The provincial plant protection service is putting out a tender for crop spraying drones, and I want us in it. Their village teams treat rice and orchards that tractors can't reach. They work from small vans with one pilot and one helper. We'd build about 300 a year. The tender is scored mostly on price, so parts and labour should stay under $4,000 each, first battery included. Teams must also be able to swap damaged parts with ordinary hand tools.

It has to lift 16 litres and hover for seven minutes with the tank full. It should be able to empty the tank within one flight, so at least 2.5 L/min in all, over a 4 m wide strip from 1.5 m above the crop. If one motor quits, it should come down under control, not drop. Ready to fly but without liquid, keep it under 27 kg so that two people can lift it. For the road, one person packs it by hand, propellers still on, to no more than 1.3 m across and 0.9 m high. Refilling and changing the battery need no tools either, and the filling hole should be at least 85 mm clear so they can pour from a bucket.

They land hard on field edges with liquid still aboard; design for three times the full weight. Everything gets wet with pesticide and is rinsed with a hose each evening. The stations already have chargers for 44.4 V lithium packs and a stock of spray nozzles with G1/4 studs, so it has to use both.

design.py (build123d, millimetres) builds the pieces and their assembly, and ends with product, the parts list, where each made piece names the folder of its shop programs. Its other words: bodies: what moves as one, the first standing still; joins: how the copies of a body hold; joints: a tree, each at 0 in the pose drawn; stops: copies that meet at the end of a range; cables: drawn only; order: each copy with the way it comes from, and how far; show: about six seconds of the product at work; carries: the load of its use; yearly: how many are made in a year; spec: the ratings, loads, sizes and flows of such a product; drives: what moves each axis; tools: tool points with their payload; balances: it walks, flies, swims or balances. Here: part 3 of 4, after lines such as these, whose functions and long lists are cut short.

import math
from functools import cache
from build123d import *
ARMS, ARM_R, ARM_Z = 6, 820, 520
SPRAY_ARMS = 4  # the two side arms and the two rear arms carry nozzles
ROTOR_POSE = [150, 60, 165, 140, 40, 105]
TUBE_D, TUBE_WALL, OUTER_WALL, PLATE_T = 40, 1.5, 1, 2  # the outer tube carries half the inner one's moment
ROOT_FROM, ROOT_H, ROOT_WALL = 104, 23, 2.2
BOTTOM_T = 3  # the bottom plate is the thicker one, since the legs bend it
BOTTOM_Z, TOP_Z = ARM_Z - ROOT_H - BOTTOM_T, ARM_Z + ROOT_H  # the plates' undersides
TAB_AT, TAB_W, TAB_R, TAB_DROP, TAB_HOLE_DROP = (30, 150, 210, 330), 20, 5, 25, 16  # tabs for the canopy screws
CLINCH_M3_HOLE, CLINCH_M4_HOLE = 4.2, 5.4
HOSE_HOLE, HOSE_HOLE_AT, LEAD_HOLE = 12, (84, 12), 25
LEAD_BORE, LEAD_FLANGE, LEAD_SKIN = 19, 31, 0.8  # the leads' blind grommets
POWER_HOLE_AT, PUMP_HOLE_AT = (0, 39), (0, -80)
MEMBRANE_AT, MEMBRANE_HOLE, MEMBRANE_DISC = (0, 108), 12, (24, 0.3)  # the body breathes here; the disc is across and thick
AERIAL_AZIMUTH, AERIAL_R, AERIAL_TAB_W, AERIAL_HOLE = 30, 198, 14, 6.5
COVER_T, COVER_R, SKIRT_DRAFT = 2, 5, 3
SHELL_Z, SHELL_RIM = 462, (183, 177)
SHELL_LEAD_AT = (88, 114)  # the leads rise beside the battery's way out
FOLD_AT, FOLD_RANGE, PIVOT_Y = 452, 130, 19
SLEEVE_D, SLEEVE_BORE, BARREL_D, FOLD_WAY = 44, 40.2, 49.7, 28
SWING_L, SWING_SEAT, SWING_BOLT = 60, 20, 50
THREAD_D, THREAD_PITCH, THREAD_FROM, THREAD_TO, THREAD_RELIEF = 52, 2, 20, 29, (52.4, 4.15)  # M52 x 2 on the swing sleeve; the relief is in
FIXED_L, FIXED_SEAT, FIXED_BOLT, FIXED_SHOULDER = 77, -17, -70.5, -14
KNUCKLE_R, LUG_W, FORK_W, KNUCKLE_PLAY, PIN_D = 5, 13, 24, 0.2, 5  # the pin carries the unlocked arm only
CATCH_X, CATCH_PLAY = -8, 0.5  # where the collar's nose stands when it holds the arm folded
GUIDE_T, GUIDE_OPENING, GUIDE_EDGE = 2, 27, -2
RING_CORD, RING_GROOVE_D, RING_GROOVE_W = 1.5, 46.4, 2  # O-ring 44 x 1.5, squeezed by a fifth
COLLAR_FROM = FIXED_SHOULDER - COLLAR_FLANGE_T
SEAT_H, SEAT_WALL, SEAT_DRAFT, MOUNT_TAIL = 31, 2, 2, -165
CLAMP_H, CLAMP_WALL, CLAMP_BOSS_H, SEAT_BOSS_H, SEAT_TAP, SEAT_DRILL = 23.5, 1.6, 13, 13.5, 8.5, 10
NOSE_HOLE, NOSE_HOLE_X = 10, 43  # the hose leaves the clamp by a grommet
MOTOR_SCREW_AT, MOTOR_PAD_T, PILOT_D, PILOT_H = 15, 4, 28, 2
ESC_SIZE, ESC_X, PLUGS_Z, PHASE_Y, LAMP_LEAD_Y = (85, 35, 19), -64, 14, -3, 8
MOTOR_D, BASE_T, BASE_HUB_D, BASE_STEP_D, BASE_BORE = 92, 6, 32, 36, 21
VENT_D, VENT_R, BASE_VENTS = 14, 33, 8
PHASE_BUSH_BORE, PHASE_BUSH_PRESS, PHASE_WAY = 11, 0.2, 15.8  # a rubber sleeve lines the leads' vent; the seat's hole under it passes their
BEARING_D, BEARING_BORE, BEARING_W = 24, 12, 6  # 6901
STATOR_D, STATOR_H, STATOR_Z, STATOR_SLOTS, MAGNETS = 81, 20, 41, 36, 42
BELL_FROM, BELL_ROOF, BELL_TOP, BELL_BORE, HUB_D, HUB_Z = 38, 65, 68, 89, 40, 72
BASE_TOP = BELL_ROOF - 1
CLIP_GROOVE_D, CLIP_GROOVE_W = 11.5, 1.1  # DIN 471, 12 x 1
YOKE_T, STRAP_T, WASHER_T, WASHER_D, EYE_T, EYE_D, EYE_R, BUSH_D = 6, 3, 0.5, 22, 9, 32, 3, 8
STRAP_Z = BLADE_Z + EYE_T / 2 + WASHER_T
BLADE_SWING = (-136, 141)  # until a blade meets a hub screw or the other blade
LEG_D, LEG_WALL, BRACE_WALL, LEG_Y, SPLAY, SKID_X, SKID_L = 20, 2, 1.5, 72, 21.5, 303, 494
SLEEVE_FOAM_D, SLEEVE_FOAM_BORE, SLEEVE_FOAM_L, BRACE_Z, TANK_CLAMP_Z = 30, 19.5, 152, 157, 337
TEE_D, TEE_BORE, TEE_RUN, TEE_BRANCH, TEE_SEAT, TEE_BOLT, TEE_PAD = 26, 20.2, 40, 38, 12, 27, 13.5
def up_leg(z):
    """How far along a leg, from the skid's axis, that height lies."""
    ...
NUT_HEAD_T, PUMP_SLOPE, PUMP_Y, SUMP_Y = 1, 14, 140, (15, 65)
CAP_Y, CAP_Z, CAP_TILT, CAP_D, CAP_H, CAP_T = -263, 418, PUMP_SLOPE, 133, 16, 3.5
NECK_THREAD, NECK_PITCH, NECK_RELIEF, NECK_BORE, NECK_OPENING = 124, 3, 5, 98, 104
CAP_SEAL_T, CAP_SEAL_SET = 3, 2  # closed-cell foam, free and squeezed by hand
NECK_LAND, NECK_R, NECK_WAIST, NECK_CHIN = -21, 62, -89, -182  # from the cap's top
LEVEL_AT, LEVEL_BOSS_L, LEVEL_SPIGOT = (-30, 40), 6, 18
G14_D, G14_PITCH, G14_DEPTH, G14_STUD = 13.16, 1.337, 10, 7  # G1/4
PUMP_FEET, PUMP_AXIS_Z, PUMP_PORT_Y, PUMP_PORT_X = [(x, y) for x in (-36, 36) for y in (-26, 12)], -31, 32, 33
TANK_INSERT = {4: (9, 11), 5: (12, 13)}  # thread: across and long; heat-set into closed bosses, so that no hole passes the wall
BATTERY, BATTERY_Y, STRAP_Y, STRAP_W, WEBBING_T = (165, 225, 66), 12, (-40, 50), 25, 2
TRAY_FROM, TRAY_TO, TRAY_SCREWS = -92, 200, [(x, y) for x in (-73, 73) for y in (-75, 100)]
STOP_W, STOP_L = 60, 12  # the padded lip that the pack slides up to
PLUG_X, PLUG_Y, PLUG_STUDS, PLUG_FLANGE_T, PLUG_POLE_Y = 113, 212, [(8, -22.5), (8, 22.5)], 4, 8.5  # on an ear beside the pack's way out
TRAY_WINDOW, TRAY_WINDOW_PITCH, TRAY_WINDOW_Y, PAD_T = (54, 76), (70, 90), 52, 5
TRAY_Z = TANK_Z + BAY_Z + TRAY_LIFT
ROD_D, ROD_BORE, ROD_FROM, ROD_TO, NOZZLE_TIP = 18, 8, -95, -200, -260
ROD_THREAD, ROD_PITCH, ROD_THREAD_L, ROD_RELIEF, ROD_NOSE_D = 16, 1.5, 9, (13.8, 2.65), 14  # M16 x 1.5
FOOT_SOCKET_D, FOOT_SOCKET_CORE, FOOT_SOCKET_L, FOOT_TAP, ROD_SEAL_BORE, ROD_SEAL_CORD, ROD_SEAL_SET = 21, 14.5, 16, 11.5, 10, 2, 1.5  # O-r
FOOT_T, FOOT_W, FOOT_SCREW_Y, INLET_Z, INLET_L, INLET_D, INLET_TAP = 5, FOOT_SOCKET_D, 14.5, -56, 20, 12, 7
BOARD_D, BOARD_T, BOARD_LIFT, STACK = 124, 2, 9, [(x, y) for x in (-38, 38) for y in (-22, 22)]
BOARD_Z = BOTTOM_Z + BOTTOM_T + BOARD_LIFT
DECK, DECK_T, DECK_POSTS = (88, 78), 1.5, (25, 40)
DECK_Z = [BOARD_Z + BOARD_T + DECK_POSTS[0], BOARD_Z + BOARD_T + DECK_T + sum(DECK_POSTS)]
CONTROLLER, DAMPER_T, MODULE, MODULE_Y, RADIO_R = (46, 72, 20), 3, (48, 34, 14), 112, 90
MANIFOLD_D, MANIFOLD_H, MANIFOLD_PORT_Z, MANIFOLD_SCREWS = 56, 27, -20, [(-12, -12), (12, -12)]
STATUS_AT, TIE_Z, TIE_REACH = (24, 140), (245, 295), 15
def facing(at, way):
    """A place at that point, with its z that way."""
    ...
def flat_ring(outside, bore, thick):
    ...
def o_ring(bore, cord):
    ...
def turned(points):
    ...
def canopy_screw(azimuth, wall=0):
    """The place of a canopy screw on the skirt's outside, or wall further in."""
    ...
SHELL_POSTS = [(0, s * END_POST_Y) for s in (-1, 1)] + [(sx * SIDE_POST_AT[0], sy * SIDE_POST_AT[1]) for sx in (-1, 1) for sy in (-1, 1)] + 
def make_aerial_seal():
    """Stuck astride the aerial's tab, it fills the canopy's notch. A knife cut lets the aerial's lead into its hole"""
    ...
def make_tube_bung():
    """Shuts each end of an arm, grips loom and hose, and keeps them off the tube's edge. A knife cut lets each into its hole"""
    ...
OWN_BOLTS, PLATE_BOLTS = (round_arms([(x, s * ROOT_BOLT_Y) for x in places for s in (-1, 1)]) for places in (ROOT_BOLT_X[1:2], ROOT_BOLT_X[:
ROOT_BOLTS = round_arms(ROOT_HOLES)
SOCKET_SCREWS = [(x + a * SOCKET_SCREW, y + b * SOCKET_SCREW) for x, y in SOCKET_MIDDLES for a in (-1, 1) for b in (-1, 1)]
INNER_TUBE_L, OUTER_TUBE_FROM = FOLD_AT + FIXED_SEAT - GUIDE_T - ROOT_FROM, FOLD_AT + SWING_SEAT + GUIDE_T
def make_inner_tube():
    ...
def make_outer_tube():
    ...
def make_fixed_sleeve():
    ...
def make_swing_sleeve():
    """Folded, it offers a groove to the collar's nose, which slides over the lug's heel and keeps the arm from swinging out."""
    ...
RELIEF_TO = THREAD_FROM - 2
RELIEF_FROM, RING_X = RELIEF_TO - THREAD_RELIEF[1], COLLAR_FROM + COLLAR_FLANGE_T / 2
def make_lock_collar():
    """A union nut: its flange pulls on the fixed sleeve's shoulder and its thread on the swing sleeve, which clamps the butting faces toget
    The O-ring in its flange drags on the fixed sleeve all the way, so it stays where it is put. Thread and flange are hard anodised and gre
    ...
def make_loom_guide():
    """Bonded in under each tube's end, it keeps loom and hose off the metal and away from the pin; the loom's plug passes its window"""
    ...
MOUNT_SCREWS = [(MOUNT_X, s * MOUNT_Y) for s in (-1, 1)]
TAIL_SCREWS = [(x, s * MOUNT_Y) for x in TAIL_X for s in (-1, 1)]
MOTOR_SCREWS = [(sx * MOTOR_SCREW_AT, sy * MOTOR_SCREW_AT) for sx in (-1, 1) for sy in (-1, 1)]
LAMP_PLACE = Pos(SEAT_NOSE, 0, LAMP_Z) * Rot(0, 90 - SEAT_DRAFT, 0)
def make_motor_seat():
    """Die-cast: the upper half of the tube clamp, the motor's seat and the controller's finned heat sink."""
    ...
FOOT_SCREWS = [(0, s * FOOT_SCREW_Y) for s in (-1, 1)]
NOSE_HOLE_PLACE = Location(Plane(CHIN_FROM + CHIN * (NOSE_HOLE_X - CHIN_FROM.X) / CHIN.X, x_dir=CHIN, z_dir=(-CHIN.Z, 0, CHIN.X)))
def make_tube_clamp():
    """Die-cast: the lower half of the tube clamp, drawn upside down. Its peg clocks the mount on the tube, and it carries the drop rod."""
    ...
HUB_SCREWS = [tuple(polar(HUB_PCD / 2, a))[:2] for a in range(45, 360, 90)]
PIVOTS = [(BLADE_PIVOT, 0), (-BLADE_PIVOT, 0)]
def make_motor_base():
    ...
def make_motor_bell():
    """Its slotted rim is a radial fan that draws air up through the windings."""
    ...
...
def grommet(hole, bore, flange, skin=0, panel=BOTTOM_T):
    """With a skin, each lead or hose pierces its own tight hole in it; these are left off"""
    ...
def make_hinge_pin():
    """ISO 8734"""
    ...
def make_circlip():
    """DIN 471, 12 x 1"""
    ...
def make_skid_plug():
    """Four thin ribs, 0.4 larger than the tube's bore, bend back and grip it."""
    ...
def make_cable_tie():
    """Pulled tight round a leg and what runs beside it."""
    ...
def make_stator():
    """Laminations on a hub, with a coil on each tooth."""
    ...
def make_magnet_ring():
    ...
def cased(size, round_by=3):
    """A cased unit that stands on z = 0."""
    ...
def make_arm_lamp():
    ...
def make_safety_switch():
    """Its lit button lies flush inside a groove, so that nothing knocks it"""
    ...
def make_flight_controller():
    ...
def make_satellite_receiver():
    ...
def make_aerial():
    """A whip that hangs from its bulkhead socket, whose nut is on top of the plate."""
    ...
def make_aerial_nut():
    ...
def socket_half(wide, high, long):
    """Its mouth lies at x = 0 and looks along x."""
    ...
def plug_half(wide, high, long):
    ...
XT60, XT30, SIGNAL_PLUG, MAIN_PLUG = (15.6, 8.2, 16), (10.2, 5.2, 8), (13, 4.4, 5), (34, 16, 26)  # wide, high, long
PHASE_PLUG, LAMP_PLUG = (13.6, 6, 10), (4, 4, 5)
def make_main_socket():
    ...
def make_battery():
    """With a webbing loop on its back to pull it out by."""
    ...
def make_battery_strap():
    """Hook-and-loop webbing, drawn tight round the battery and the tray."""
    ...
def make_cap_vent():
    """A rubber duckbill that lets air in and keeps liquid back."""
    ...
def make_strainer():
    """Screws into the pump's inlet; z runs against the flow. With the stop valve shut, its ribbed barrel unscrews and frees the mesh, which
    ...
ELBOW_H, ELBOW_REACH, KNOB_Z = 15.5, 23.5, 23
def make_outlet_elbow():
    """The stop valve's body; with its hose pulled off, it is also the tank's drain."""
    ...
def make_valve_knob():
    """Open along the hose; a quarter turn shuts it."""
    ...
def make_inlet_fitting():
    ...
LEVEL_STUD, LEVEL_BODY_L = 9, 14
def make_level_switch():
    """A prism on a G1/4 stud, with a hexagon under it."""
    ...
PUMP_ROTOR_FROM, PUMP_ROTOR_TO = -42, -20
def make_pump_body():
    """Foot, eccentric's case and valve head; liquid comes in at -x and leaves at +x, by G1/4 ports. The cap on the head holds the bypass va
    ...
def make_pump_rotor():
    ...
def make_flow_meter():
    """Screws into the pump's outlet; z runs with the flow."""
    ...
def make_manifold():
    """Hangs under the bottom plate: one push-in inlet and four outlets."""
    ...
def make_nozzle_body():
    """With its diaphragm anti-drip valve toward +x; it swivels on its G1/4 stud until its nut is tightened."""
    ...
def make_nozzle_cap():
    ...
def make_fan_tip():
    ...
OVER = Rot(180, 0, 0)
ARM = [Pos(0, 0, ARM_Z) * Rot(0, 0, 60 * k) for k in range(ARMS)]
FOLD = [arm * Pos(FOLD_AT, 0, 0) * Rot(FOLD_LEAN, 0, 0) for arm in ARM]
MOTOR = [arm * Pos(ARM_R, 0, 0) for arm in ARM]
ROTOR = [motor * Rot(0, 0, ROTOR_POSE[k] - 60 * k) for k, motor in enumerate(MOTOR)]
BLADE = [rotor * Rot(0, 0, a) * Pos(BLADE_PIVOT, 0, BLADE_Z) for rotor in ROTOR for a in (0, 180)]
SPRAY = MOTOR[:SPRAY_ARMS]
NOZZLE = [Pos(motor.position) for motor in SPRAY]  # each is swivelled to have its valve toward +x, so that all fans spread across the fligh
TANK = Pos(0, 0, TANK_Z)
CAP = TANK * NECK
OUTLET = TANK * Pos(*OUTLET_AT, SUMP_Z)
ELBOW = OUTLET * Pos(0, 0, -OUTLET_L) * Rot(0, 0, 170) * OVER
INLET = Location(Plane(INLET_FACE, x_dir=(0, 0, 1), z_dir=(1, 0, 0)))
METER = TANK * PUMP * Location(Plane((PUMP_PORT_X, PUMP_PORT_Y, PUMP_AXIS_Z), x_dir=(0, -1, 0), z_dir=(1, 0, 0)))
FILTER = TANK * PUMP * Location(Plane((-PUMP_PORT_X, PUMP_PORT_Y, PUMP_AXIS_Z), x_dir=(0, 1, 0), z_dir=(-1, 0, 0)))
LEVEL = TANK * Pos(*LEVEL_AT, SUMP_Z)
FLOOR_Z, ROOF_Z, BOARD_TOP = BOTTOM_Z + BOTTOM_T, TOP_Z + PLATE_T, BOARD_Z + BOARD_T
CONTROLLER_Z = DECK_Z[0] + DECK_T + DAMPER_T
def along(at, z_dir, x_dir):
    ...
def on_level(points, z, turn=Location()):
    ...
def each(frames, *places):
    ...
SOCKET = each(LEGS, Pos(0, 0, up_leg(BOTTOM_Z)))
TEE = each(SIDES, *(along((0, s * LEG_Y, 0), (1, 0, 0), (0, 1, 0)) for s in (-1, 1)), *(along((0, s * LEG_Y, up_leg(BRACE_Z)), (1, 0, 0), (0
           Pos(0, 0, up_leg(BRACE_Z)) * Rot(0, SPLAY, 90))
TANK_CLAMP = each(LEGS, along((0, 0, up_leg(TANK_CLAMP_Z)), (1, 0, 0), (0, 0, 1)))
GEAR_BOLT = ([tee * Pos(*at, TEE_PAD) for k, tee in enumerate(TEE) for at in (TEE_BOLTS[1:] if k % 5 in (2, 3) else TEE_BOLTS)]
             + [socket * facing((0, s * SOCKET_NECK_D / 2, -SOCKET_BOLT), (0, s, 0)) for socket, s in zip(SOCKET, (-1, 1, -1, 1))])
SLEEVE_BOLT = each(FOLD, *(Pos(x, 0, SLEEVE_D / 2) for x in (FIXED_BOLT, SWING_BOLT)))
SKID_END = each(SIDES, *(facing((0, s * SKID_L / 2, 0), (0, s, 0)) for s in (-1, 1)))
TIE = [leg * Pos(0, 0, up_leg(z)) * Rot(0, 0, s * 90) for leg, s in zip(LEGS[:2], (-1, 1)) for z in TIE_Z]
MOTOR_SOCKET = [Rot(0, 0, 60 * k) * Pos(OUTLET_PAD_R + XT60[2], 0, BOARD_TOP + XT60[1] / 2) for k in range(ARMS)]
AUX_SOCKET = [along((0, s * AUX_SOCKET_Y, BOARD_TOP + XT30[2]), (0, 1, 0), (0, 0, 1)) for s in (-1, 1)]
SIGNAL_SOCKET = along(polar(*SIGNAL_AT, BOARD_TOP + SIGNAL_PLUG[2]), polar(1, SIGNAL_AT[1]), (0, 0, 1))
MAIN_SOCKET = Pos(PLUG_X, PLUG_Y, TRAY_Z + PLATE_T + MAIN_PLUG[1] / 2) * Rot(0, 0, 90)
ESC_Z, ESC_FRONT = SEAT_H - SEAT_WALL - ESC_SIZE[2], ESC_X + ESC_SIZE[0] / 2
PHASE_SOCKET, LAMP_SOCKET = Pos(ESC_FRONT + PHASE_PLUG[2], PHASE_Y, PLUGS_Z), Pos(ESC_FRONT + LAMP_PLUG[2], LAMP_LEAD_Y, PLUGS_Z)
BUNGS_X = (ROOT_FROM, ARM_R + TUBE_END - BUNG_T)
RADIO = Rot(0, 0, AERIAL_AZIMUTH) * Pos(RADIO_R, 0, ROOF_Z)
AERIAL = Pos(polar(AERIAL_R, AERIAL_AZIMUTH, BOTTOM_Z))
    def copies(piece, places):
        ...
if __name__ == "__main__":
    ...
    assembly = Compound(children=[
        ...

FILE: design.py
        *copies(cap_screw(4, 55), on_level(OWN_BOLTS, TOP_Z) + on_level(PLATE_BOLTS, ROOF_Z)),  # Root bolt
        *copies(clinch_nut(4, CLINCH_M4_HOLE, 7.9, 2), on_level(ROOT_BOLTS, BOTTOM_Z, OVER)),  # Root nut
        *copies(make_inner_tube(), each(ARM, along((ROOT_FROM, 0, 0), (1, 0, 0), (0, 0, 1)))),  # Inner tube
        *copies(make_outer_tube(), each(ARM, along((OUTER_TUBE_FROM, 0, 0), (1, 0, 0), (0, 0, 1)))),  # Outer tube
        *copies(make_tube_bung(), each(ARM, *(along((x, 0, 0), (1, 0, 0), (0, 1, 0)) for x in BUNGS_X))),  # Tube bung
        *copies(make_loom_guide(), each(FOLD, *(along((x, 0, 0), (1, 0, 0), (0, 0, -1)) for x in (FIXED_SEAT - GUIDE_T, SWING_SEAT)))),  # Loom guide
        *copies(make_fixed_sleeve(), FOLD),  # Fixed sleeve
        *copies(make_swing_sleeve(), FOLD),  # Swing sleeve
        *copies(make_lock_collar(), FOLD),  # Lock collar
        *copies(o_ring(SLEEVE_D, RING_CORD), each(FOLD, facing((RING_X, 0, 0), (1, 0, 0)))),  # Collar ring
        *copies(make_hinge_pin(), each(FOLD, Pos(0, PIVOT_Y, -FORK_W / 2))),  # Hinge pin
        *copies(cap_screw(4, 50), SLEEVE_BOLT),  # Sleeve bolt
        *copies(lock_nut(4), each(SLEEVE_BOLT, Pos(0, 0, -SLEEVE_D) * Rot(180, 0, 90))),  # Sleeve nut
        *copies(make_motor_seat(), MOTOR),  # Motor seat
        *copies(make_tube_clamp(), each(MOTOR, OVER)),  # Tube clamp
        *copies(grommet(NOSE_HOLE, 7, 14, panel=1.5), each(SPRAY, OVER * NOSE_HOLE_PLACE)),  # Nose grommet
        *copies(cap_screw(4, 20), each(MOTOR, *on_level(MOUNT_SCREWS, -CLAMP_BOSS_H, OVER))),  # Mount screw
        *copies(cap_screw(4, 20), each(MOTOR, *on_level(TAIL_SCREWS, -CLAMP_BOSS_H, OVER))),  # Tail screw
        *copies(cap_screw(4, 10), each(MOTOR, *on_level(MOTOR_SCREWS, SEAT_H - MOTOR_PAD_T, OVER))),  # Motor screw
        *copies(cased(ESC_SIZE, 2), each(MOTOR, Pos(ESC_X, 0, ESC_Z))),  # Motor controller
        *copies(socket_half(*PHASE_PLUG), each(MOTOR, PHASE_SOCKET)),  # Phase socket
        *copies(plug_half(*PHASE_PLUG), each(MOTOR, PHASE_SOCKET)),  # Phase plug
        *copies(socket_half(*LAMP_PLUG), each(MOTOR, LAMP_SOCKET)),  # Lamp socket
        *copies(plug_half(*LAMP_PLUG), each(MOTOR, LAMP_SOCKET)),  # Lamp plug
        *copies(make_arm_lamp(), each(MOTOR, LAMP_PLACE)),  # Arm lamp
        *copies(make_motor_base(), MOTOR),  # Motor base
        *copies(flat_ring(VENT_D + PHASE_BUSH_PRESS, PHASE_BUSH_BORE, SEAT_WALL + BASE_T), each(MOTOR, Pos(VENT_R, 0, SEAT_H - SEAT_WALL))),  # Phase bush
        *copies(make_stator(), MOTOR),  # Stator
        *copies(flat_ring(BEARING_D, 16.3, BEARING_W), each(MOTOR, Pos(0, 0, SEAT_H), Pos(0, 0, BASE_TOP - BEARING_W))),  # Bearing outer ring
        *copies(flat_ring(15.8, BEARING_BORE, BEARING_W), each(MOTOR, Pos(0, 0, SEAT_H), Pos(0, 0, BASE_TOP - BEARING_W))),  # Bearing inner ring
        *copies(make_bearing_spacer(), each(MOTOR, Pos(0, 0, SEAT_H + BEARING_W))),  # Bearing spacer
        *copies(make_motor_bell(), ROTOR),  # Motor bell
        *copies(make_magnet_ring(), ROTOR),  # Magnet ring
        *copies(make_motor_shaft(), ROTOR),  # Motor shaft
        *copies(make_circlip(), each(ROTOR, Pos(0, 0, SEAT_H - CLIP_GROOVE_W + 0.05))),  # Circlip
        *copies(make_propeller_yoke(), each(ROTOR, Pos(0, 0, HUB_Z))),  # Propeller yoke
        *copies(make_propeller_strap(), each(ROTOR, Pos(0, 0, STRAP_Z))),  # Propeller strap
        *copies(button_screw(3, 12), each(ROTOR, *on_level(HUB_SCREWS, HUB_Z + YOKE_T))),  # Hub screw
        *copies(cap_screw(5, 20), each(ROTOR, *on_level(PIVOTS, STRAP_Z + STRAP_T))),  # Pivot bolt
        *copies(make_blade_bush(), each(ROTOR, *on_level(PIVOTS, HUB_Z + YOKE_T))),  # Blade bush
        *copies(make_wave_washer(), each(ROTOR, *on_level(PIVOTS, HUB_Z + YOKE_T))),  # Wave washer
        *copies(flat_ring(WASHER_D, BUSH_D + 0.1, WASHER_T), each(BLADE, Pos(0, 0, -EYE_T / 2 - WASHER_T), Pos(0, 0, EYE_T / 2))),  # Friction washer
        *copies(make_anticlockwise_blade(), [place for k, place in enumerate(BLADE) if k % 4 < 2]),  # Anticlockwise blade
        *copies(make_clockwise_blade(), [place for k, place in enumerate(BLADE) if k % 4 > 1]),  # Clockwise blade
        *copies(make_rod_foot(), SPRAY),  # Rod foot
        *copies(o_ring(ROD_SEAL_BORE, ROD_SEAL_CORD), each(SPRAY, Pos(0, 0, FOOT_FLOOR - ROD_SEAL_SET / 2))),  # Rod seal
        *copies(cap_screw(3, 10), each(SPRAY, *on_level(FOOT_SCREWS, -CLAMP_H - FOOT_T, OVER))),  # Foot screw
        *copies(make_inlet_fitting(), each(SPRAY, INLET)),  # Inlet fitting
        *copies(make_drop_rod(), SPRAY),  # Drop rod
        *copies(make_nozzle_body(), NOZZLE),  # Nozzle body
        *copies(make_fan_tip(), NOZZLE),  # Fan tip
        *copies(make_nozzle_cap(), NOZZLE),  # Nozzle cap
        *copies(make_leg_socket(), SOCKET),  # Leg socket
        *copies(cap_screw(4, 10), on_level(SOCKET_SCREWS, FLOOR_Z)),  # Socket screw
        *copies(make_leg(), each(LEGS, Pos(0, 0, TEE_SEAT))),  # Leg
        *copies(make_tee(), TEE),  # Tee
        *copies(make_rung(), each(SIDES, along((0, -RUNG_L / 2, up_leg(BRACE_Z)), (0, 1, 0), (1, 0, 0)))),  # Rung
        along((-BRACE_L / 2, 0, BRACE_Z), (1, 0, 0), (0, 0, 1)) * make_cross_brace(),  # Cross brace-1
        *copies(make_skid(), each(SIDES, along((0, -SKID_L / 2, 0), (0, 1, 0), (1, 0, 0)))),  # Skid
        *copies(make_skid_sleeve(), each(SKID_END, OVER)),  # Skid sleeve
        *copies(make_skid_plug(), SKID_END),  # Skid plug
        *copies(cap_screw(4, 35), GEAR_BOLT),  # Gear bolt
        *copies(lock_nut(4), each(GEAR_BOLT, Pos(0, 0, -2 * TEE_PAD) * OVER)),  # Gear nut
        *copies(make_tank_clamp(), TANK_CLAMP),  # Tank clamp
        *copies(cap_screw(5, 45), each(TANK_CLAMP, Pos(0, 0, TEE_PAD))),  # Tank bolt
        *copies(make_cable_tie(), TIE),  # Cable tie
        TANK * make_tank(),  # Tank-1
        *copies(tank_insert(5), each([TANK], *HANGER_NUTS)),  # Hanger nut
        *copies(tank_insert(4), each([TANK], *TRAY_NUTS, *PUMP_NUTS)),  # Tank nut
        CAP * make_neck_ring(),  # Neck ring-1
        CAP * make_filler_cap(),  # Filler cap-1
        CAP * Pos(0, 0, -CAP_T - CAP_SEAL_T) * make_cap_seal(),  # Cap seal-1
        CAP * make_cap_vent(),  # Cap vent-1
        OUTLET * make_outlet_boss(),  # Outlet boss-1
        FILTER * make_strainer(),  # Strainer-1
        ELBOW * make_outlet_elbow(),  # Outlet elbow-1
        ELBOW * make_valve_knob(),  # Valve knob-1
        LEVEL * make_level_boss(),  # Level boss-1
        LEVEL * Pos(0, 0, -LEVEL_BOSS_L) * make_level_switch(),  # Level switch-1
        TANK * PUMP * make_pump_body(),  # Pump body-1
        TANK * PUMP * make_pump_rotor(),  # Pump rotor-1
        *copies(cap_screw(4, 12), each([TANK * PUMP], *on_level(PUMP_FEET, -NUT_HEAD_T - 3, OVER))),  # Pump screw
        METER * make_flow_meter(),  # Flow meter-1
        Pos(0, 0, BOTTOM_Z) * make_manifold(),  # Manifold-1
        *copies(cap_screw(3, 10), on_level(MANIFOLD_SCREWS, FLOOR_Z)),  # Manifold screw
        *copies(grommet(HOSE_HOLE, 8, 16, LEAD_SKIN), each(ARM[:SPRAY_ARMS], Pos(*HOSE_HOLE_AT, FLOOR_Z - ARM_Z))),  # Hose grommet
        *copies(grommet(LEAD_HOLE, LEAD_BORE, LEAD_FLANGE, LEAD_SKIN), on_level([POWER_HOLE_AT, PUMP_HOLE_AT], FLOOR_Z)),  # Lead grommet
        Pos(*SHELL_LEAD_AT, SHELL_Z + COVER_T) * grommet(LEAD_HOLE, LEAD_BORE, LEAD_FLANGE, LEAD_SKIN, COVER_T),  # Shell grommet-1
        Pos(0, 0, TRAY_Z) * make_battery_tray(),  # Battery tray-1
        *copies(button_screw(4, 10), on_level(TRAY_SCREWS, TRAY_Z + PLATE_T)),  # Tray screw
        Pos(0, 0, TRAY_Z + PLATE_T) * make_tray_pad(),  # Tray pad-1
        along((0, STOP_Y, TRAY_Z + PLATE_T + TAB_R + STOP_L / 2), (0, 1, 0), (1, 0, 0)) * make_stop_pad(),  # Stop pad-1
        Pos(0, BATTERY_Y, TRAY_Z + PLATE_T + PAD_T) * make_battery(),  # Battery-1
        *copies(make_battery_strap(), [Pos(0, y, TRAY_Z) for y in STRAP_Y]),  # Battery strap
        MAIN_SOCKET * make_main_socket(),  # Main socket-1
        MAIN_SOCKET * plug_half(*MAIN_PLUG),  # Main plug-1
        *copies(clinch_stud(3, 12), on_level(PLUG_HOLES, TRAY_Z)),  # Tray stud
        *copies(lock_nut(3), on_level(PLUG_HOLES, TRAY_Z + PLATE_T + PLUG_FLANGE_T)),  # Main socket nut
        Pos(0, 0, BOARD_Z) * make_distribution_board(),  # Distribution board-1
        *copies(flat_ring(CLINCH_M3_HOLE, 3, BOARD_Z - BOTTOM_Z), on_level(STACK, BOTTOM_Z)),  # Board standoff
        *copies(socket_half(*XT60), MOTOR_SOCKET),  # Motor socket
        *copies(plug_half(*XT60), MOTOR_SOCKET),  # Motor plug
        *copies(socket_half(*XT30), AUX_SOCKET),  # Auxiliary socket
        *copies(plug_half(*XT30), AUX_SOCKET),  # Auxiliary plug
        SIGNAL_SOCKET * socket_half(*SIGNAL_PLUG),  # Signal socket-1
        SIGNAL_SOCKET * plug_half(*SIGNAL_PLUG),  # Signal plug-1
        *copies(hexagon_post(DECK_POSTS[0]), on_level(STACK, BOARD_TOP)),  # Lower post
        *copies(hexagon_post(DECK_POSTS[1]), on_level(STACK, DECK_Z[0] + DECK_T)),  # Upper post

        *copies(make_avionics_deck(), [Pos(0, 0, z) for z in DECK_Z]),  # Avionics deck
        *copies(cap_screw(3, 6), on_level(STACK, DECK_Z[1] + DECK_T)),  # Deck screw
        Pos(0, 0, DECK_Z[0] + DECK_T) * make_damper_pad(),  # Damper pad-1
        Pos(0, 0, CONTROLLER_Z) * make_flight_controller(),  # Flight controller-1
        Pos(0, 0, DECK_Z[1] + DECK_T) * make_satellite_receiver(),  # Satellite receiver-1
        Pos(0, MODULE_Y, ROOF_Z) * cased(MODULE),  # Power module-1
        RADIO * Rot(0, 0, 90) * cased(MODULE),  # Radio-1
        AERIAL * make_aerial(),  # Aerial-1
        AERIAL * Pos(0, 0, BOTTOM_T) * make_aerial_nut(),  # Aerial nut-1
        Rot(0, 0, AERIAL_AZIMUTH) * Pos(0, 0, BOTTOM_Z) * make_aerial_seal(),  # Aerial seal-1
        Pos(*MEMBRANE_AT, BOTTOM_Z - MEMBRANE_DISC[1]) * turned([(0, 0), (MEMBRANE_DISC[0], 0), MEMBRANE_DISC, (0, MEMBRANE_DISC[1])]),  # Vent disc-1
        Pos(*STATUS_AT, SHELL_Z) * OVER * make_safety_switch(),  # Safety switch-1
    ])


# ---------------------------------------------------------------- the product

def n(piece, *numbers):
    return [f"{piece}-{k}" for k in numbers]


def of(piece, k, count=1):
    """The copies of a piece on arm, rotor or side k (from 0), where each has count of them."""
    return n(piece, *range(k * count + 1, (k + 1) * count + 1))


def point(place, *at):
    return [round(v, 3) for v in (place * Pos(*at)).position]


def way(place, *direction):
    return [round(v, 5) for v in ((place * Pos(*direction)).position - place.position).normalized()]


def blade_name(b):
    return f"{'Clockwise' if b % 4 > 1 else 'Anticlockwise'} blade-{b // 4 * 2 + b % 2 + 1}"


def thread(male, d, pitch, start, end):
    return {"male": male, "d": d, "pitch": pitch, "from": list(start), "to": list(end)}


def made(folder, material, finish, **more):
    return {"folder": folder, "material": material, "finish": finish, **more}


def unit(name, material, finish, grams, **more):
    return {"bought": name, "material": material, "finish": finish, "grams": grams, **more}


ALU, NYLON, BLACK_ALU, BLACK = "aluminium 6061-T6", "PA6-GF30", "black anodised", "black plastic"
MOTOR_UNIT = "frameless brushless outrunner motor 8120, stator and magnet ring, 100 KV, 36 slots, 42 poles, 52 V 80 A"
PUMP_UNIT = "diaphragm pump with brushless motor, driver and built-in bypass relief valve set to 6 bar, 44 V 60 W, 5 L/min, 5.8 bar"
VALVE_UNIT = "quarter-turn angle stop valve, G1/4 with sealing ring to 8 mm push-in, 10 bar"
CONTROLLER_UNIT = "potted sensorless speed controller with its own capacitors, loom, and sockets for phases and lamp, 12S, 52 V 80 A"
BLADE_UNIT = "folding propeller blade 30 x 9 inch, {}, carbon-filled nylon, one of a balanced pair"
NOZZLE_UNIT = "spray nozzle with G1/4 swivel stud and sealing ring, diaphragm anti-drip valve, tip filter, bayonet cap and 110-015 fan tip"  # four green tips pass 1.5 L/min at 1.2 bar and 3.3 at 5.8
STEEL = {"finish": "stainless steel", "material": "stainless steel 304"}

PIECES = {
    "Bottom plate": made("bottom_plate", ALU, BLACK_ALU),
    "Top plate": made("top_plate", ALU, BLACK_ALU),
    "Canopy": made("canopy", "ASA", "#e8281e plastic"),
    "Lower shell": made("lower_shell", "ASA", "#e8281e plastic"),
    "Shell gasket": made("shell_gasket", "foam", "black foam"),
    "Root half": made("root_half", NYLON, BLACK),
    "Root sleeve": made("root_sleeve", ALU, "aluminium"),
    "Root seal": made("root_seal", "foam", "black foam"),
    "Aerial seal": made("aerial_seal", "foam", "black foam"),
    "Tube bung": made("tube_bung", "foam", "black foam"),
    "Inner tube": made("inner_tube", ALU, BLACK_ALU),
    "Outer tube": made("outer_tube", ALU, BLACK_ALU),
    "Fixed sleeve": made("fixed_sleeve", ALU, BLACK_ALU),
    "Swing sleeve": made("swing_sleeve", ALU, BLACK_ALU, threads=[thread(True, THREAD_D, THREAD_PITCH, (THREAD_FROM, 0, 0), (THREAD_TO, 0, 0))]),
    "Lock collar": made("lock_collar", ALU, BLACK_ALU, threads=[thread(False, THREAD_D, THREAD_PITCH, (RELIEF_TO, 0, 0), (THREAD_TO, 0, 0))]),
    "Loom guide": made("loom_guide", "PET", BLACK),
    "Motor seat": made("motor_seat", "aluminium A380", "black paint"),
    "Tube clamp": made("tube_clamp", "aluminium A380", "black paint"),
    "Motor base": made("motor_base", ALU, BLACK_ALU),
    "Motor bell": made("motor_bell", ALU, BLACK_ALU),
    "Bearing spacer": made("bearing_spacer", ALU, "aluminium"),
    "Motor shaft": made("motor_shaft", "stainless steel 303", "stainless steel"),
    "Propeller yoke": made("propeller_yoke", ALU, BLACK_ALU),
    "Propeller strap": made("propeller_strap", ALU, BLACK_ALU),
    "Blade bush": made("blade_bush", "stainless steel 303", "stainless steel"),
    "Rod foot": made("rod_foot", NYLON, BLACK, threads=[thread(False, ROD_THREAD, ROD_PITCH, (0, 0, ROD_FROM), (0, 0, ROD_FROM + FOOT_TAP))]),
    "Drop rod": made("drop_rod", "acetal (POM)", BLACK, threads=[thread(True, ROD_THREAD, ROD_PITCH, (0, 0, ROD_THREAD_TO), (0, 0, ROD_THREAD_FROM))]),
    "Leg socket": made("leg_socket", ALU, BLACK_ALU),
    "Leg": made("leg", ALU, BLACK_ALU),
    "Rung": made("rung", ALU, BLACK_ALU),
    "Cross brace": made("cross_brace", ALU, BLACK_ALU),
    "Skid": made("skid", ALU, BLACK_ALU),
    "Tee": made("tee", NYLON, BLACK),
    "Tank clamp": made("tank_clamp", NYLON, BLACK),
    "Skid sleeve": made("skid_sleeve", "foam", "black foam"),
    "Tank": made("tank", "HDPE", "#ecebe2 plastic"),
    "Neck ring": made("neck_ring", "HDPE", "#ecebe2 plastic", threads=[thread(True, NECK_THREAD, NECK_PITCH, (0, 0, NECK_TOP), (0, 0, NECK_LAND + NECK_RELIEF))]),
    "Filler cap": made("filler_cap", "PP", "#f7c600 plastic", threads=[thread(False, NECK_THREAD, NECK_PITCH, (0, 0, -CAP_H), (0, 0, -CAP_T - NECK_RELIEF))]),
    "Cap seal": made("cap_seal", "foam", "black foam"),  # closed-cell EPDM
    "Outlet boss": made("outlet_boss", "HDPE", BLACK),
    "Level boss": made("level_boss", "HDPE", "#ecebe2 plastic"),
    "Battery tray": made("battery_tray", ALU, BLACK_ALU),
    "Distribution board": made("distribution_board", "FR4", "black"),
    "Avionics deck": made("avionics_deck", ALU, BLACK_ALU),
    "Damper pad": made("damper_pad", "foam", "black foam"),
    "Tray pad": made("tray_pad", "foam", "black foam"),
    "Stop pad": made("stop_pad", "foam", "black foam"),
    "Shell hatch": made("shell_hatch", "ASA", "#e8281e plastic"),
    **{name: {"bought": size, **STEEL} for name, size in {
        "Canopy screw": "ISO7380 M3x8", "Shell screw": "ISO7380 M4x10", "Standoff screw": "ISO7380 M4x10", "Root bolt": "ISO4762 M4x55", "Sleeve bolt": "ISO4762 M4x50", "Sleeve nut": "ISO10511 M4",
        "Motor screw": "ISO4762 M4x10", "Mount screw": "ISO4762 M4x20", "Tail screw": "ISO4762 M4x20", "Foot screw": "ISO4762 M3x10", "Socket screw": "ISO4762 M4x10", "Pump screw": "ISO4762 M4x12",
        "Manifold screw": "ISO4762 M3x10", "Tray screw": "ISO7380 M4x10", "Tray stud": "STUD M3x12", "Main socket nut": "ISO10511 M3", "Deck screw": "ISO4762 M3x6",
        "Canopy nut": "CLINCH M3", "Root nut": "CLINCH M4", "Board standoff": "STANDOFF M3x12"}.items()},
    **{name: {"bought": size, **STEEL, "finish": "blackened stainless steel"} for name, size in {
        "Hub screw": "ISO7380 M3x12", "Pivot bolt": "ISO4762 M5x20", "Gear bolt": "ISO4762 M4x35", "Gear nut": "ISO10511 M4", "Tank bolt": "ISO4762 M5x45"}.items()},
    "Collar ring": {"bought": "ORING 44x1.5", "material": "rubber EPDM"},
    "Rod seal": {"bought": "ORING 10x2", "material": "rubber FKM"},
    "Shell standoff": unit("aluminium round spacer M4 x 30, threaded, outside 8", "aluminium", "aluminium", 3.1, threads=[thread(False, 4, 0.7, (0, 0, 0), (0, 0, 30))]),
    **{f"{hand} blade": unit(BLADE_UNIT.format(hand.lower()), "PA6", "#2c2c30 plastic", 98) for hand in ("Anticlockwise", "Clockwise")},
    "Bearing outer ring": {"bought": "BEARING 6901"},  # sealed on both sides
    "Bearing inner ring": {"bought": "BEARING 6901"},
    "Hinge pin": unit("hardened dowel pin 5 m6 x 24, martensitic stainless C1, ISO 8734", "hardened stainless steel 420", "stainless steel", 3.7),
    "Wave washer": unit("wave spring washer for bearing 608, 21.6 x 17.8 x 0.3, 30 N", "stainless spring steel 301", "stainless steel", 0.28, flexible=True),
    "Circlip": unit("shaft circlip DIN 471 12 x 1, groove 11.5 x 1.1", "stainless spring steel 301", "stainless steel", 0.5, flexible=True),
    "Friction washer": unit("nylon friction washer 8.1 x 22 x 0.5", "PA6", "white plastic", 0.2),
    "Stator": unit(MOTOR_UNIT, "copper", "copper", 320),
    "Magnet ring": unit(MOTOR_UNIT, "steel", "nickel", 140),
    "Motor controller": unit(CONTROLLER_UNIT, "epoxy", BLACK, 100),
    "Phase socket": unit(CONTROLLER_UNIT, "PA6", "#f2b705 plastic", 3),
    "Lamp socket": unit(CONTROLLER_UNIT, "PA6", "white plastic", 0.2),
    "Phase plug": unit("keyed three-pole motor plug, 3.5 mm contacts, 30 A, 60 A peak", "PA6", "#f2b705 plastic", 3),
    "Lamp plug": unit("keyed two-pole plug, 1 A", "PA6", "white plastic", 0.1),
    "Phase bush": unit("slit silicone cable sleeve for a 14 mm hole, bore 11, 8 long", "silicone", "black rubber", 0.6),
    "Arm lamp": unit("sealed green LED navigation lamp, 5 V 1 W", "PC", "#8fe0b4 plastic", 4),
    "Inlet fitting": unit("45 degree swivel push-in elbow M6 with sealing ring, for 6 mm hose, 10 bar", "acetal (POM)", BLACK, 4, threads=[thread(True, 6, 1, (0, 0, 0), (0, 0, -5))]),
    "Nozzle body": unit(NOZZLE_UNIT, "PA6", BLACK, 26, threads=[thread(True, G14_D, G14_PITCH, (0, 0, ROD_TO), (0, 0, ROD_TO + G14_STUD))]),
    "Nozzle cap": unit(NOZZLE_UNIT, "acetal (POM)", "#0f9a58 plastic", 5),
    "Fan tip": unit(NOZZLE_UNIT, "acetal (POM)", "#0f9a58 plastic", 1),
    "Skid plug": unit("tube end plug or cap, plug for tube dia. 20 x 1-2", "polyethylene", BLACK, 1.5, flexible=True),
    "Cable tie": unit("cable tie 3.6 x 140, UV-stabilised nylon", "PA6", BLACK, 0.7, flexible=True),
    **{name: unit(f"knurled blind heat-set insert M{size}, {TANK_INSERT[size][0]} x {TANK_INSERT[size][1]}", "brass", "brass", grams,
                  threads=[thread(False, size, pitch, (0, 0, 0), (0, 0, 1 - TANK_INSERT[size][1]))]) for name, size, pitch, grams in (("Hanger nut", 5, 0.8, 10), ("Tank nut", 4, 0.7, 4.8))},
    "Cap vent": unit("duckbill vent valve for a 6 mm hole", "rubber EPDM", "#f7c600 rubber", 0.4, flexible=True),
    "Strainer": unit("in-line strainer, 50 mesh, 15 cm2, screw barrel, G1/4 with sealing ring to 8 mm push-in", "PP", BLACK, 18, threads=[thread(True, G14_D, G14_PITCH, (0, 0, 0), (0, 0, -G14_STUD))]),
    "Outlet elbow": unit(VALVE_UNIT, "acetal (POM)", BLACK, 16, threads=[thread(True, G14_D, G14_PITCH, (0, 0, 0), (0, 0, -G14_STUD))]),
    "Valve knob": unit(VALVE_UNIT, "acetal (POM)", BLACK, 2),
    "Level switch": unit("optical level switch, G1/4 with sealing ring, 5 V", "PPSU", BLACK, 8, threads=[thread(True, G14_D, G14_PITCH, (0, 0, 0), (0, 0, LEVEL_STUD))]),
    "Pump body": unit(PUMP_UNIT, NYLON, BLACK, 240,
                      threads=[thread(False, G14_D, G14_PITCH, (s * PUMP_PORT_X, PUMP_PORT_Y, PUMP_AXIS_Z), (s * (PUMP_PORT_X - G14_DEPTH), PUMP_PORT_Y, PUMP_AXIS_Z)) for s in (-1, 1)]),
    "Pump rotor": unit(PUMP_UNIT, "steel", "black paint", 60),
    "Flow meter": unit("turbine flow meter, 0.3 to 6 L/min, 5 V, G1/4 with sealing ring to 8 mm hose", "acetal (POM)", BLACK, 30, threads=[thread(True, G14_D, G14_PITCH, (0, 0, 0), (0, 0, -G14_STUD))]),
    "Manifold": unit("push-in manifold, one 8 mm inlet, four 6 mm outlets, 10 bar", "acetal (POM)", BLACK, 45, threads=[thread(False, 3, 0.5, (x, y, 0), (x, y, -9)) for x, y in MANIFOLD_SCREWS]),
    "Hose grommet": unit("rubber grommet, blind, for a 12 mm hole, 12 x 8, 3 mm panel", "rubber", "black rubber", 1.09, flexible=True),
    "Nose grommet": unit("rubber grommet for a 10 mm hole, 10 x 7, 1.5 mm panel", "rubber", "black rubber", 0.68, flexible=True),
    "Lead grommet": unit("rubber grommet, blind, for a 25 mm hole, 25 x 19, 3 mm panel", "rubber", "black rubber", 3.5, flexible=True),
    "Shell grommet": unit("rubber grommet, blind, for a 25 mm hole, 25 x 19, 2 mm panel", "rubber", "black rubber", 3.3, flexible=True),
    "Battery": unit("lithium polymer battery pack 12S, 44.4 V 16 Ah 25C, with protection board and thermistor", "PVC", "#23241f plastic", 4200),
    "Battery strap": unit("hook-and-loop battery strap 25 x 550", "fabric", "black fabric", 18, flexible=True),
    "Main socket": unit("anti-spark connector, 8 mm contacts, 150 A, 350 A peak, flanged socket with snap-in contacts", "PA6", BLACK, 32),
    "Main plug": unit("anti-spark connector, 8 mm contacts, 150 A, 350 A peak, plug", "PA6", BLACK, 32),
    "Motor socket": unit("XT60I board socket with signal contact, 30 A, 60 A peak", "PA6", "#f2b705 plastic", 5),
    "Motor plug": unit("XT60I plug with signal contact, 30 A, 60 A peak", "PA6", "#f2b705 plastic", 5),
    "Auxiliary socket": unit("XT30 board socket, 15 A", "PA6", "#f2b705 plastic", 1),
    "Auxiliary plug": unit("XT30 plug, 15 A", "PA6", "#f2b705 plastic", 1),
    "Signal socket": unit("JST GH board socket, 8 ways", "PA6", "white plastic", 0.3),
    "Signal plug": unit("JST GH plug, 8 ways", "PA6", "white plastic", 0.2),
    **{name: unit(f"male-female hexagon standoff M3 x {h} + 6, 5.5 across flats, brass", "brass", "brass", round(0.22 * h, 1),
                  threads=[thread(True, 3, 0.5, (0, 0, -POST_UNDERCUT), (0, 0, -POST_STUD)), thread(False, 3, 0.5, (0, 0, h), (0, 0, h - POST_STUD))]) for name, h in zip(("Lower post", "Upper post"), DECK_POSTS)},
    "Flight controller": unit("agricultural flight controller with gyros, accelerometers and barometer, 5 V 3 W", "aluminium", "aluminium", 85),
    "Satellite receiver": unit("satellite receiver with compass, 5 V 0.5 W", "ABS", BLACK, 45),
    "Power module": unit("power module, 44 V to 5 V 3 A, with voltage sensing", "aluminium", BLACK_ALU, 40),
    "Radio": unit("2.4 GHz control and telemetry receiver, 5 V 1 W", "ABS", BLACK, 25),
    "Aerial": unit("2.4 GHz whip aerial with SMA bulkhead", "TPE", BLACK, 14, threads=[thread(True, 6.35, 0.706, (0, 0, 0), (0, 0, 7))]),
    "Aerial nut": unit("SMA bulkhead nut 1/4-36", "brass", "nickel", 0.4, threads=[thread(False, 6.35, 0.706, (0, 0, 0), (0, 0, 2))]),
    "Vent disc": unit("adhesive vent disc 24 x 0.3 for a 12 mm hole, oil-repellent PTFE membrane on PET felt", "PET", "white plastic", 0.1),
    "Safety switch": unit("sealed safety switch with a flush button and status LED, on an adhesive pad, 5 V 1 W", "PC", "#303030 plastic", 8),
}

COLLAR_TURN = 360 * (COLLAR_FROM - FIXED_BOLT - HEADS[4][0] / 2) / THREAD_PITCH
COLLAR_CATCH = 360 * (THREAD_TO - CATCH_X) / THREAD_PITCH  # pushed 10 out again, it holds the folded arm
ALONG_ARM = [(60 * k - ROTOR_POSE[k]) % 180 for k in range(ARMS)]  # turns each propeller into line with its arm
BODIES, JOINTS, STOPS, DRIVES, JOINS = {"frame": ["Bottom plate-1"]}, [], [], [], []


def join(how, pieces, *hosts):
    """Joins each piece to the one host, or to the host in the same place of the list."""
    JOINS.extend([piece, hosts[k % len(hosts)], how] for k, piece in enumerate(pieces))


for k in range(ARMS):
    arm, collar, rotor, fold = (f"{name} {k + 1}" for name in ("arm", "collar", "rotor", "fold"))
    one = lambda piece: f"{piece}-{k + 1}"
    BODIES[arm] = ([one(p) for p in ("Outer tube", "Swing sleeve", "Motor seat", "Tube clamp", "Motor controller", "Phase socket", "Phase plug", "Lamp socket", "Lamp plug",
                                     "Arm lamp", "Motor base", "Phase bush", "Stator")] + [f"{p}-{2 * k + 2}" for p in ("Sleeve bolt", "Sleeve nut", "Loom guide", "Tube bung")]
                   + of("Motor screw", k, 4) + of("Mount screw", k, 2) + of("Tail screw", k, 4) + of("Bearing outer ring", k, 2))
    BODIES[collar] = [one("Lock collar"), one("Collar ring")]
    BODIES[rotor] = ([one(p) for p in ("Motor bell", "Magnet ring", "Motor shaft", "Bearing spacer", "Circlip", "Propeller yoke", "Propeller strap")]
                     + of("Bearing inner ring", k, 2) + of("Hub screw", k, 4) + of("Pivot bolt", k, 2) + of("Blade bush", k, 2) + of("Wave washer", k, 2) + of("Friction washer", k, 4))
    following = (k + 1) % ARMS
    JOINTS += [
        {"name": fold, "type": "hinge", "on": "frame", "moves": arm, "at": point(FOLD[k], 0, PIVOT_Y, 0), "axis": way(FOLD[k], 0, 0, 1), "range": [0, FOLD_RANGE],
         "after": {collar: COLLAR_TURN, rotor: ALONG_ARM[k], f"rotor {following + 1}": ALONG_ARM[following] + 90}, "holds_by": [one("Lock collar"), one("Swing sleeve")]},
        {"name": collar, "type": "screw", "on": "frame", "moves": collar, "at": point(FOLD[k], 0, 0, 0), "axis": way(FOLD[k], -1, 0, 0), "pitch": THREAD_PITCH,
         "range": [0, COLLAR_TURN], "comes_out": True, "holds_by": [one("Collar ring"), one("Fixed sleeve")]},
        {"name": rotor, "type": "hinge", "on": arm, "moves": rotor, "at": point(MOTOR[k], 0, 0, STATOR_Z + STATOR_H / 2), "axis": [0, 0, 1]}]
    STOPS += [{"joint": fold, "at": at, "between": [one("Swing sleeve"), one("Fixed sleeve")]} for at in (0, FOLD_RANGE)]
    DRIVES.append({"joint": rotor, "by": [one("Stator"), one("Magnet ring")], "rated": 2.5, "peak": 5.5, "speed": 4440 * 6})  # 26 A and 58 A at 0.095 N m an ampere
    for b in (2 * k, 2 * k + 1):
        BODIES[f"blade {b + 1}"] = [blade_name(b)]
        JOINTS.append({"name": f"blade {b + 1}", "type": "hinge", "on": rotor, "moves": f"blade {b + 1}", "at": point(BLADE[b], 0, 0, 0), "axis": [0, 0, -1 if k % 2 else 1],
                       "range": list(BLADE_SWING), "holds_by": [f"Friction washer-{2 * b + 1}", blade_name(b)]})
    join("glue", [one("Fixed sleeve"), one("Swing sleeve")], one("Inner tube"), one("Outer tube"))
    join("press", [one("Hinge pin")], one("Fixed sleeve"))
    join("glue", of("Loom guide", k, 2), one("Fixed sleeve"), one("Swing sleeve"))
    join("press", of("Tube bung", k, 2), one("Inner tube"), one("Outer tube"))
    for half in of("Root half", k, 2):
        join("press", of("Root sleeve", k, 6), half)
    join("glue", [one("Root seal")], "Canopy-1")
    join("press", [one("Phase plug"), one("Lamp plug")], one("Phase socket"), one("Lamp socket"))  # plugged
    join("clamp", [one("Motor seat"), one("Tube clamp")], one("Outer tube"))
    join("glue", [one("Motor controller"), one("Arm lamp")], one("Motor seat"))
    join("glue", [one("Stator"), one("Magnet ring")], one("Motor base"), one("Motor bell"))
    join("press", of("Bearing outer ring", k, 2) + [one("Phase bush")], one("Motor base"))
    join("press", of("Bearing inner ring", k, 2) + [one("Motor bell")], one("Motor shaft"))
    join("snap", [one("Circlip")], one("Motor shaft"))
    join("solder", [one("Motor socket")], "Distribution board-1")
    join("press", [one("Motor plug")], one("Motor socket"))  # a plug holds by its sprung contacts and pulls out by hand
    if k < SPRAY_ARMS:
        BODIES[arm] += [one(p) for p in ("Nose grommet", "Rod foot", "Inlet fitting", "Drop rod", "Nozzle body", "Fan tip", "Nozzle cap", "Rod seal")] + of("Foot screw", k, 2)
        join("snap", [one("Nose grommet")], one("Tube clamp"))

BODIES["pump"] = ["Pump rotor-1"]
BODIES["valve"] = ["Valve knob-1"]
BODIES["cap"] = ["Filler cap-1", "Cap seal-1", "Cap vent-1"]
JOINTS += [{"name": "pump", "type": "hinge", "on": "frame", "moves": "pump", "at": point(TANK * PUMP, 0, PUMP_ROTOR_TO, PUMP_AXIS_Z), "axis": way(PUMP, 0, 1, 0)},
           {"name": "valve", "type": "hinge", "on": "frame", "moves": "valve", "at": point(ELBOW, 0, 0, KNOB_Z), "axis": way(ELBOW, 0, 0, -1), "range": [0, 90], "holds_by": ["Outlet elbow-1", "Valve knob-1"]},
           {"name": "cap", "type": "screw", "on": "frame", "moves": "cap", "at": point(CAP, 0, 0, 0), "axis": way(CAP, 0, 0, 1), "pitch": NECK_PITCH, "range": [0, 1440], "comes_out": True}]
DRIVES.append({"joint": "pump", "by": ["Pump body-1", "Pump rotor-1"], "rated": 0.13, "peak": 0.3, "speed": 3500 * 6})
join("press", of("Root nut", 0, len(ROOT_BOLTS)) + of("Board standoff", 0, 4), "Bottom plate-1")  # all self-clinching
join("press", of("Canopy nut", 0, 4), "Top plate-1")
join("press", of("Tray stud", 0, 2), "Battery tray-1")
join("snap", of("Hose grommet", 0, 4) + n("Lead grommet", 1, 2), "Bottom plate-1")
join("snap", ["Shell grommet-1", "Cap vent-1"], "Lower shell-1", "Filler cap-1")
join("glue", ["Shell gasket-1", "Safety switch-1", "Tray pad-1", "Stop pad-1"], "Bottom plate-1", "Lower shell-1", *n("Battery tray", 1, 1))
join("glue", ["Aerial seal-1", "Vent disc-1"], "Bottom plate-1")
join("glue", ["Power module-1", "Radio-1"], "Top plate-1")  # cased units sit on adhesive pads and peel off
join("glue", ["Damper pad-1", "Flight controller-1", "Satellite receiver-1"], "Avionics deck-1", "Damper pad-1", "Avionics deck-2")
join("solder", n("Auxiliary socket", 1, 2) + ["Signal socket-1"], "Distribution board-1")
join("press", n("Auxiliary plug", 1, 2) + ["Signal plug-1", "Main plug-1"], *n("Auxiliary socket", 1, 2), "Signal socket-1", "Main socket-1")  # plugged
join("press", of("Skid sleeve", 0, 4) + of("Skid plug", 0, 4), *n("Skid", 1, 1, 2, 2))
join("tie", of("Cable tie", 0, 4), *n("Leg", 1, 1, 2, 2))
join("glue", n("Tee", 3, 4, 8, 9), *of("Leg", 0, 4))
join("press", of("Hanger nut", 0, 4) + of("Tank nut", 0, 8), "Tank-1")  # pressed in hot
join("weld", ["Neck ring-1", "Outlet boss-1", "Level boss-1"], "Tank-1")  # spin-welded
join("press", ["Cap seal-1"], "Filler cap-1")
for strapped in ("Battery tray-1", "Battery-1"):
    join("tie", n("Battery strap", 1, 2), strapped)  # closed by hook and loop

ABOVE, BELOW = [0, 0, 1], [0, 0, -1]


def put(names, source, travel=60):
    return {"put": [names] if isinstance(names, str) else names, "from": source, "travel": travel}


def group(name, first, *steps):
    return {"group": name, "steps": [{"put": [first]}, *steps]}


def arm_steps(k):
    """One arm with its root and its drive, built aside. The drive is screwed together and plugged while its seat lies open."""
    one = lambda piece: f"{piece}-{k + 1}"
    out, back, pin, under = way(ARM[k], 1, 0, 0), way(ARM[k], -1, 0, 0), way(FOLD[k], 0, 0, 1), way(FOLD[k], 0, 0, -1)
    bearing = lambda b: n("Bearing outer ring", 2 * k + b) + n("Bearing inner ring", 2 * k + b)
    guides, bungs, halves, sprays = of("Loom guide", k, 2), of("Tube bung", k, 2), of("Root half", k, 2), k < SPRAY_ARMS
    steps = [
        group(f"bell {k + 1}", one("Motor bell"), put(one("Magnet ring"), BELOW, 40), put(one("Motor shaft"), ABOVE)),  # then balanced to G6.3, with epoxy putty under the roof
        group(f"motor {k + 1}", one("Motor base"), put(bearing(1), BELOW, 20), put(one("Bearing spacer"), ABOVE, 40), put(bearing(2), ABOVE, 20), put(one("Stator"), ABOVE, 40),
              put(one("Phase bush"), BELOW, 15), put(f"@bell {k + 1}", ABOVE), put(one("Circlip"), BELOW, 15)),
        group(f"drive {k + 1}", one("Motor seat"), put([one("Motor controller"), one("Phase socket"), one("Lamp socket")], BELOW, 50), put(one("Arm lamp"), way(MOTOR[k] * LAMP_PLACE, 0, 0, 1), 20),
              put(f"@motor {k + 1}", ABOVE, 20), put(of("Motor screw", k, 4), BELOW, 45), {"put": [one("Phase plug"), one("Lamp plug")], "path": [[6 * v for v in out], [0, 0, -40]]}),
        group(f"collar {k + 1}", one("Lock collar"), put(one("Collar ring"), back, 10))]
    if sprays:
        steps += [group(f"rod {k + 1}", one("Rod foot"), put(one("Inlet fitting"), way(MOTOR[k] * INLET, 0, 0, 1), 30), put(one("Rod seal"), BELOW, 20), put(one("Drop rod"), BELOW, 30),
                        put([one("Nozzle body"), one("Fan tip"), one("Nozzle cap")], BELOW, 30))]
    return steps + [group(
        f"arm {k + 1}", one("Swing sleeve"), put(one("Fixed sleeve"), back, 30), put(one("Hinge pin"), pin, 45), put(f"@collar {k + 1}", back, 120),
        put(guides[1], out, 50), put(one("Outer tube"), out, 70), put(guides[0], back, 70), put(one("Inner tube"), back, 70), put(of("Sleeve bolt", k, 2), pin, 65), put(of("Sleeve nut", k, 2), under, 20),
        put(bungs[1], out, 20), put(f"@drive {k + 1}", ABOVE, 40), put(one("Tube clamp"), BELOW, 40), put(of("Tail screw", k, 4) + of("Mount screw", k, 2), BELOW, 45),
        *([put(one("Nose grommet"), way(MOTOR[k] * OVER * NOSE_HOLE_PLACE, 0, 0, 1), 12), put(f"@rod {k + 1}", BELOW, 20), put(of("Foot screw", k, 2), BELOW, 20)] if sprays else []),
        put(bungs[0], back, 20), put(halves[0], BELOW, 30), put(halves[1], ABOVE, 30), put(of("Root sleeve", k, 6), ABOVE, 60))]


def propeller_steps(k):
    washers = of("Friction washer", k, 4)
    return [group(f"propeller {k + 1}", f"Propeller yoke-{k + 1}", put(of("Blade bush", k, 2), ABOVE, 15), put(of("Wave washer", k, 2), ABOVE, 15), put(washers[::2], ABOVE, 15),
                  put([blade_name(2 * k), blade_name(2 * k + 1)], ABOVE, 30), put(washers[1::2], ABOVE, 25), put(f"Propeller strap-{k + 1}", ABOVE, 25), put(of("Pivot bolt", k, 2), ABOVE, 40)),
            put(f"@propeller {k + 1}", ABOVE, 100), put(of("Hub screw", k, 4), ABOVE, 80)]


def bolted(numbers):
    """Gear bolts that lie the same way, then their nuts."""
    place = GEAR_BOLT[numbers[0] - 1]
    return [put(n("Gear bolt", *numbers), way(place, 0, 0, 1), 45), put(n("Gear nut", *numbers), way(place, 0, 0, -1), 15)]


def side_steps(s):
    """One side of the landing gear: a ladder of two legs on its skid."""
    top, foot, fore, aft = (way(SIDES[s], *d) for d in ((0, 0, 1), (0, 0, -1), (0, -1, 0), (0, 1, 0)))
    tees, bolt = of("Tee", s, 5), 8 * s
    ends = [step for e, end in enumerate((fore, aft)) for step in (put(f"Skid sleeve-{2 * s + e + 1}", end, 170), put(f"Skid plug-{2 * s + e + 1}", end, 20))]
    return [group(f"skid {s + 1}", f"Skid-{s + 1}", put(tees[0], fore, 220), put(tees[1], aft, 220), *ends),
            group(f"side {s + 1}", f"Rung-{s + 1}", put(tees[4], fore, 100), put(tees[2], fore, 40), put(tees[3], aft, 40), put(of("Leg", s, 2), top, 200),
                  put(f"@skid {s + 1}", foot, 40), put(of("Tank clamp", s, 2), top, 190), put(of("Leg socket", s, 2), top, 50),
                  *bolted(range(bolt + 1, bolt + 7)), *bolted([bolt + 7]), *bolted([17 + 2 * s]), *bolted([18 + 2 * s]))]


PUMP_DOWN, CAP_UP = way(PUMP, 0, 0, -1), way(CAP, 0, 0, 1)
# The root halves close on a bead of silicone, which fills their seams and the tube's way out.
# Each screw that has no lock nut goes in with medium thread locker. Looms and hoses are pulled into their arm before its drive is clamped on.
# The battery leads are soldered to the board on the bench; their crimped contacts pass the grommets one by one and snap into the main socket.
ORDER = [
    group("tray", "Battery tray-1", put(of("Tray stud", 0, 2), BELOW, 20), put("Stop pad-1", [0, 1, 0], 20)),
    group("tank", "Tank-1", put(n("Hanger nut", 1, 2), way(SIDES[0], 1, 0, 0), 50), put(n("Hanger nut", 3, 4), way(SIDES[1], 1, 0, 0), 50),
          put(of("Tank nut", 0, 4), ABOVE, 80), put(of("Tank nut", 1, 4), PUMP_DOWN, 80),
          put("Neck ring-1", CAP_UP, 30), put(["Outlet boss-1", "Level boss-1"], BELOW, 30), put("Level switch-1", BELOW, 40), put(["Outlet elbow-1", "Valve knob-1"], BELOW, 20),
          put(["Pump body-1", "Pump rotor-1"], PUMP_DOWN, 90), put(of("Pump screw", 0, 4), PUMP_DOWN, 80), put("Flow meter-1", [1, 0, 0], 140), put("Strainer-1", [-1, 0, 0], 140),
          put("@tray", ABOVE, 80), put(of("Tray screw", 0, 4), ABOVE, 80), put(["Main socket-1", "Tray pad-1"], ABOVE, 80), put(of("Main socket nut", 0, 2), ABOVE, 80)),
    *side_steps(0), *side_steps(1),
    {"put": ["@side 1"]}, put("Cross brace-1", [-1, 0, 0], 40), *bolted([8]), put("@tank", [-1, 0, 0], 500), put(n("Tank bolt", 1, 2), way(SIDES[0], 1, 0, 0), 70),
    put("@side 2", [-1, 0, 0], 200), *bolted([16]), put(n("Tank bolt", 3, 4), way(SIDES[1], 1, 0, 0), 70),
    group("shell", "Lower shell-1", put("Shell grommet-1", BELOW, 15), put("Safety switch-1", BELOW, 15)),
    group("floor", "Bottom plate-1", put(of("Root nut", 0, len(ROOT_BOLTS)), BELOW, 10), put(of("Board standoff", 0, 4), BELOW, 50),
          put(of("Shell standoff", 0, len(SHELL_POSTS)), BELOW, 20), put(of("Standoff screw", 0, len(SHELL_POSTS)), ABOVE, 20),
          put(of("Hose grommet", 0, 4) + n("Lead grommet", 1, 2), BELOW, 20), put("Manifold-1", BELOW, 45), put(n("Manifold screw", 1, 2), ABOVE, 25),
          put("Aerial-1", BELOW, 50), put("Aerial nut-1", ABOVE, 15), put("Aerial seal-1", ABOVE, 20), put("Vent disc-1", BELOW, 15), put("Shell gasket-1", BELOW, 160), put("@shell", BELOW, 160), put(of("Shell screw", 0, ARMS), BELOW, 130),
          put("Shell hatch-1", BELOW, 130), put(n("Shell screw", ARMS + 1, ARMS + 2), BELOW, 130)),
    put("@floor", ABOVE, 200), put(of("Socket screw", 0, 16), ABOVE, 30),
    group("board", "Distribution board-1", put(of("Motor socket", 0, ARMS) + n("Auxiliary socket", 1, 2) + ["Signal socket-1"], ABOVE, 20)),
    put("@board", ABOVE, 30), put(of("Lower post", 0, 4), ABOVE, 30), put(n("Auxiliary plug", 1, 2) + ["Signal plug-1"], ABOVE, 40),
    *(step for k in range(ARMS) for step in (*arm_steps(k), put(f"@arm {k + 1}", ABOVE, 400), put(of("Root bolt", k, 2), ABOVE, 70),
                                             {"put": [f"Motor plug-{k + 1}"], "path": [[10 * v for v in way(ARM[k], 1, 0, 0)], [0, 0, 120]]})),
    group("roof", "Top plate-1", *(put(f"Canopy nut-{k + 1}", way(canopy_screw(a), 0, 0, -1), 8) for k, a in enumerate(TAB_AT)), put(["Power module-1", "Radio-1"], ABOVE, 20)),
    put("@roof", ABOVE, 100), put(of("Root bolt", 0, len(ROOT_BOLTS))[len(OWN_BOLTS):], ABOVE, 120),
    put("Avionics deck-1", ABOVE, 80), put(of("Upper post", 0, 4), ABOVE, 80), put("Damper pad-1", ABOVE, 80), put("Flight controller-1", ABOVE, 80),
    put("Avionics deck-2", ABOVE, 40), put(of("Deck screw", 0, 4), ABOVE, 40), put("Satellite receiver-1", ABOVE, 40),
    {"put": of("Cable tie", 0, 4), "in_place": "tied"},
    group("canopy", "Canopy-1", *(put(f"Root seal-{k + 1}", way(ARM[k], -1, 0, -0.5), 120) for k in range(ARMS))),
    put("@canopy", ABOVE, 130), *(put(f"Canopy screw-{k + 1}", way(canopy_screw(a), 0, 0, 1), 30) for k, a in enumerate(TAB_AT)),
    *(step for k in range(ARMS) for step in propeller_steps(k)),
    put("Battery-1", [0, 1, 0], 400), {"put": n("Battery strap", 1, 2), "in_place": "tied"},
    put("Main plug-1", [0, 1, 0], 60),
    group("cap", "Filler cap-1", put("Cap seal-1", way(CAP, 0, 0, -1), 25), put("Cap vent-1", CAP_UP, 20)), put("@cap", CAP_UP, 30),
]

HERE, HOSE, SLEEVED, RED = Location(), "clear", "black rubber", "red rubber"


def via(place, at, heading, body="frame"):
    return [body, point(place, *at), way(place, *heading)]


def cable(d, finish, *through):
    return {"d": d, "finish": finish, "through": list(through)}
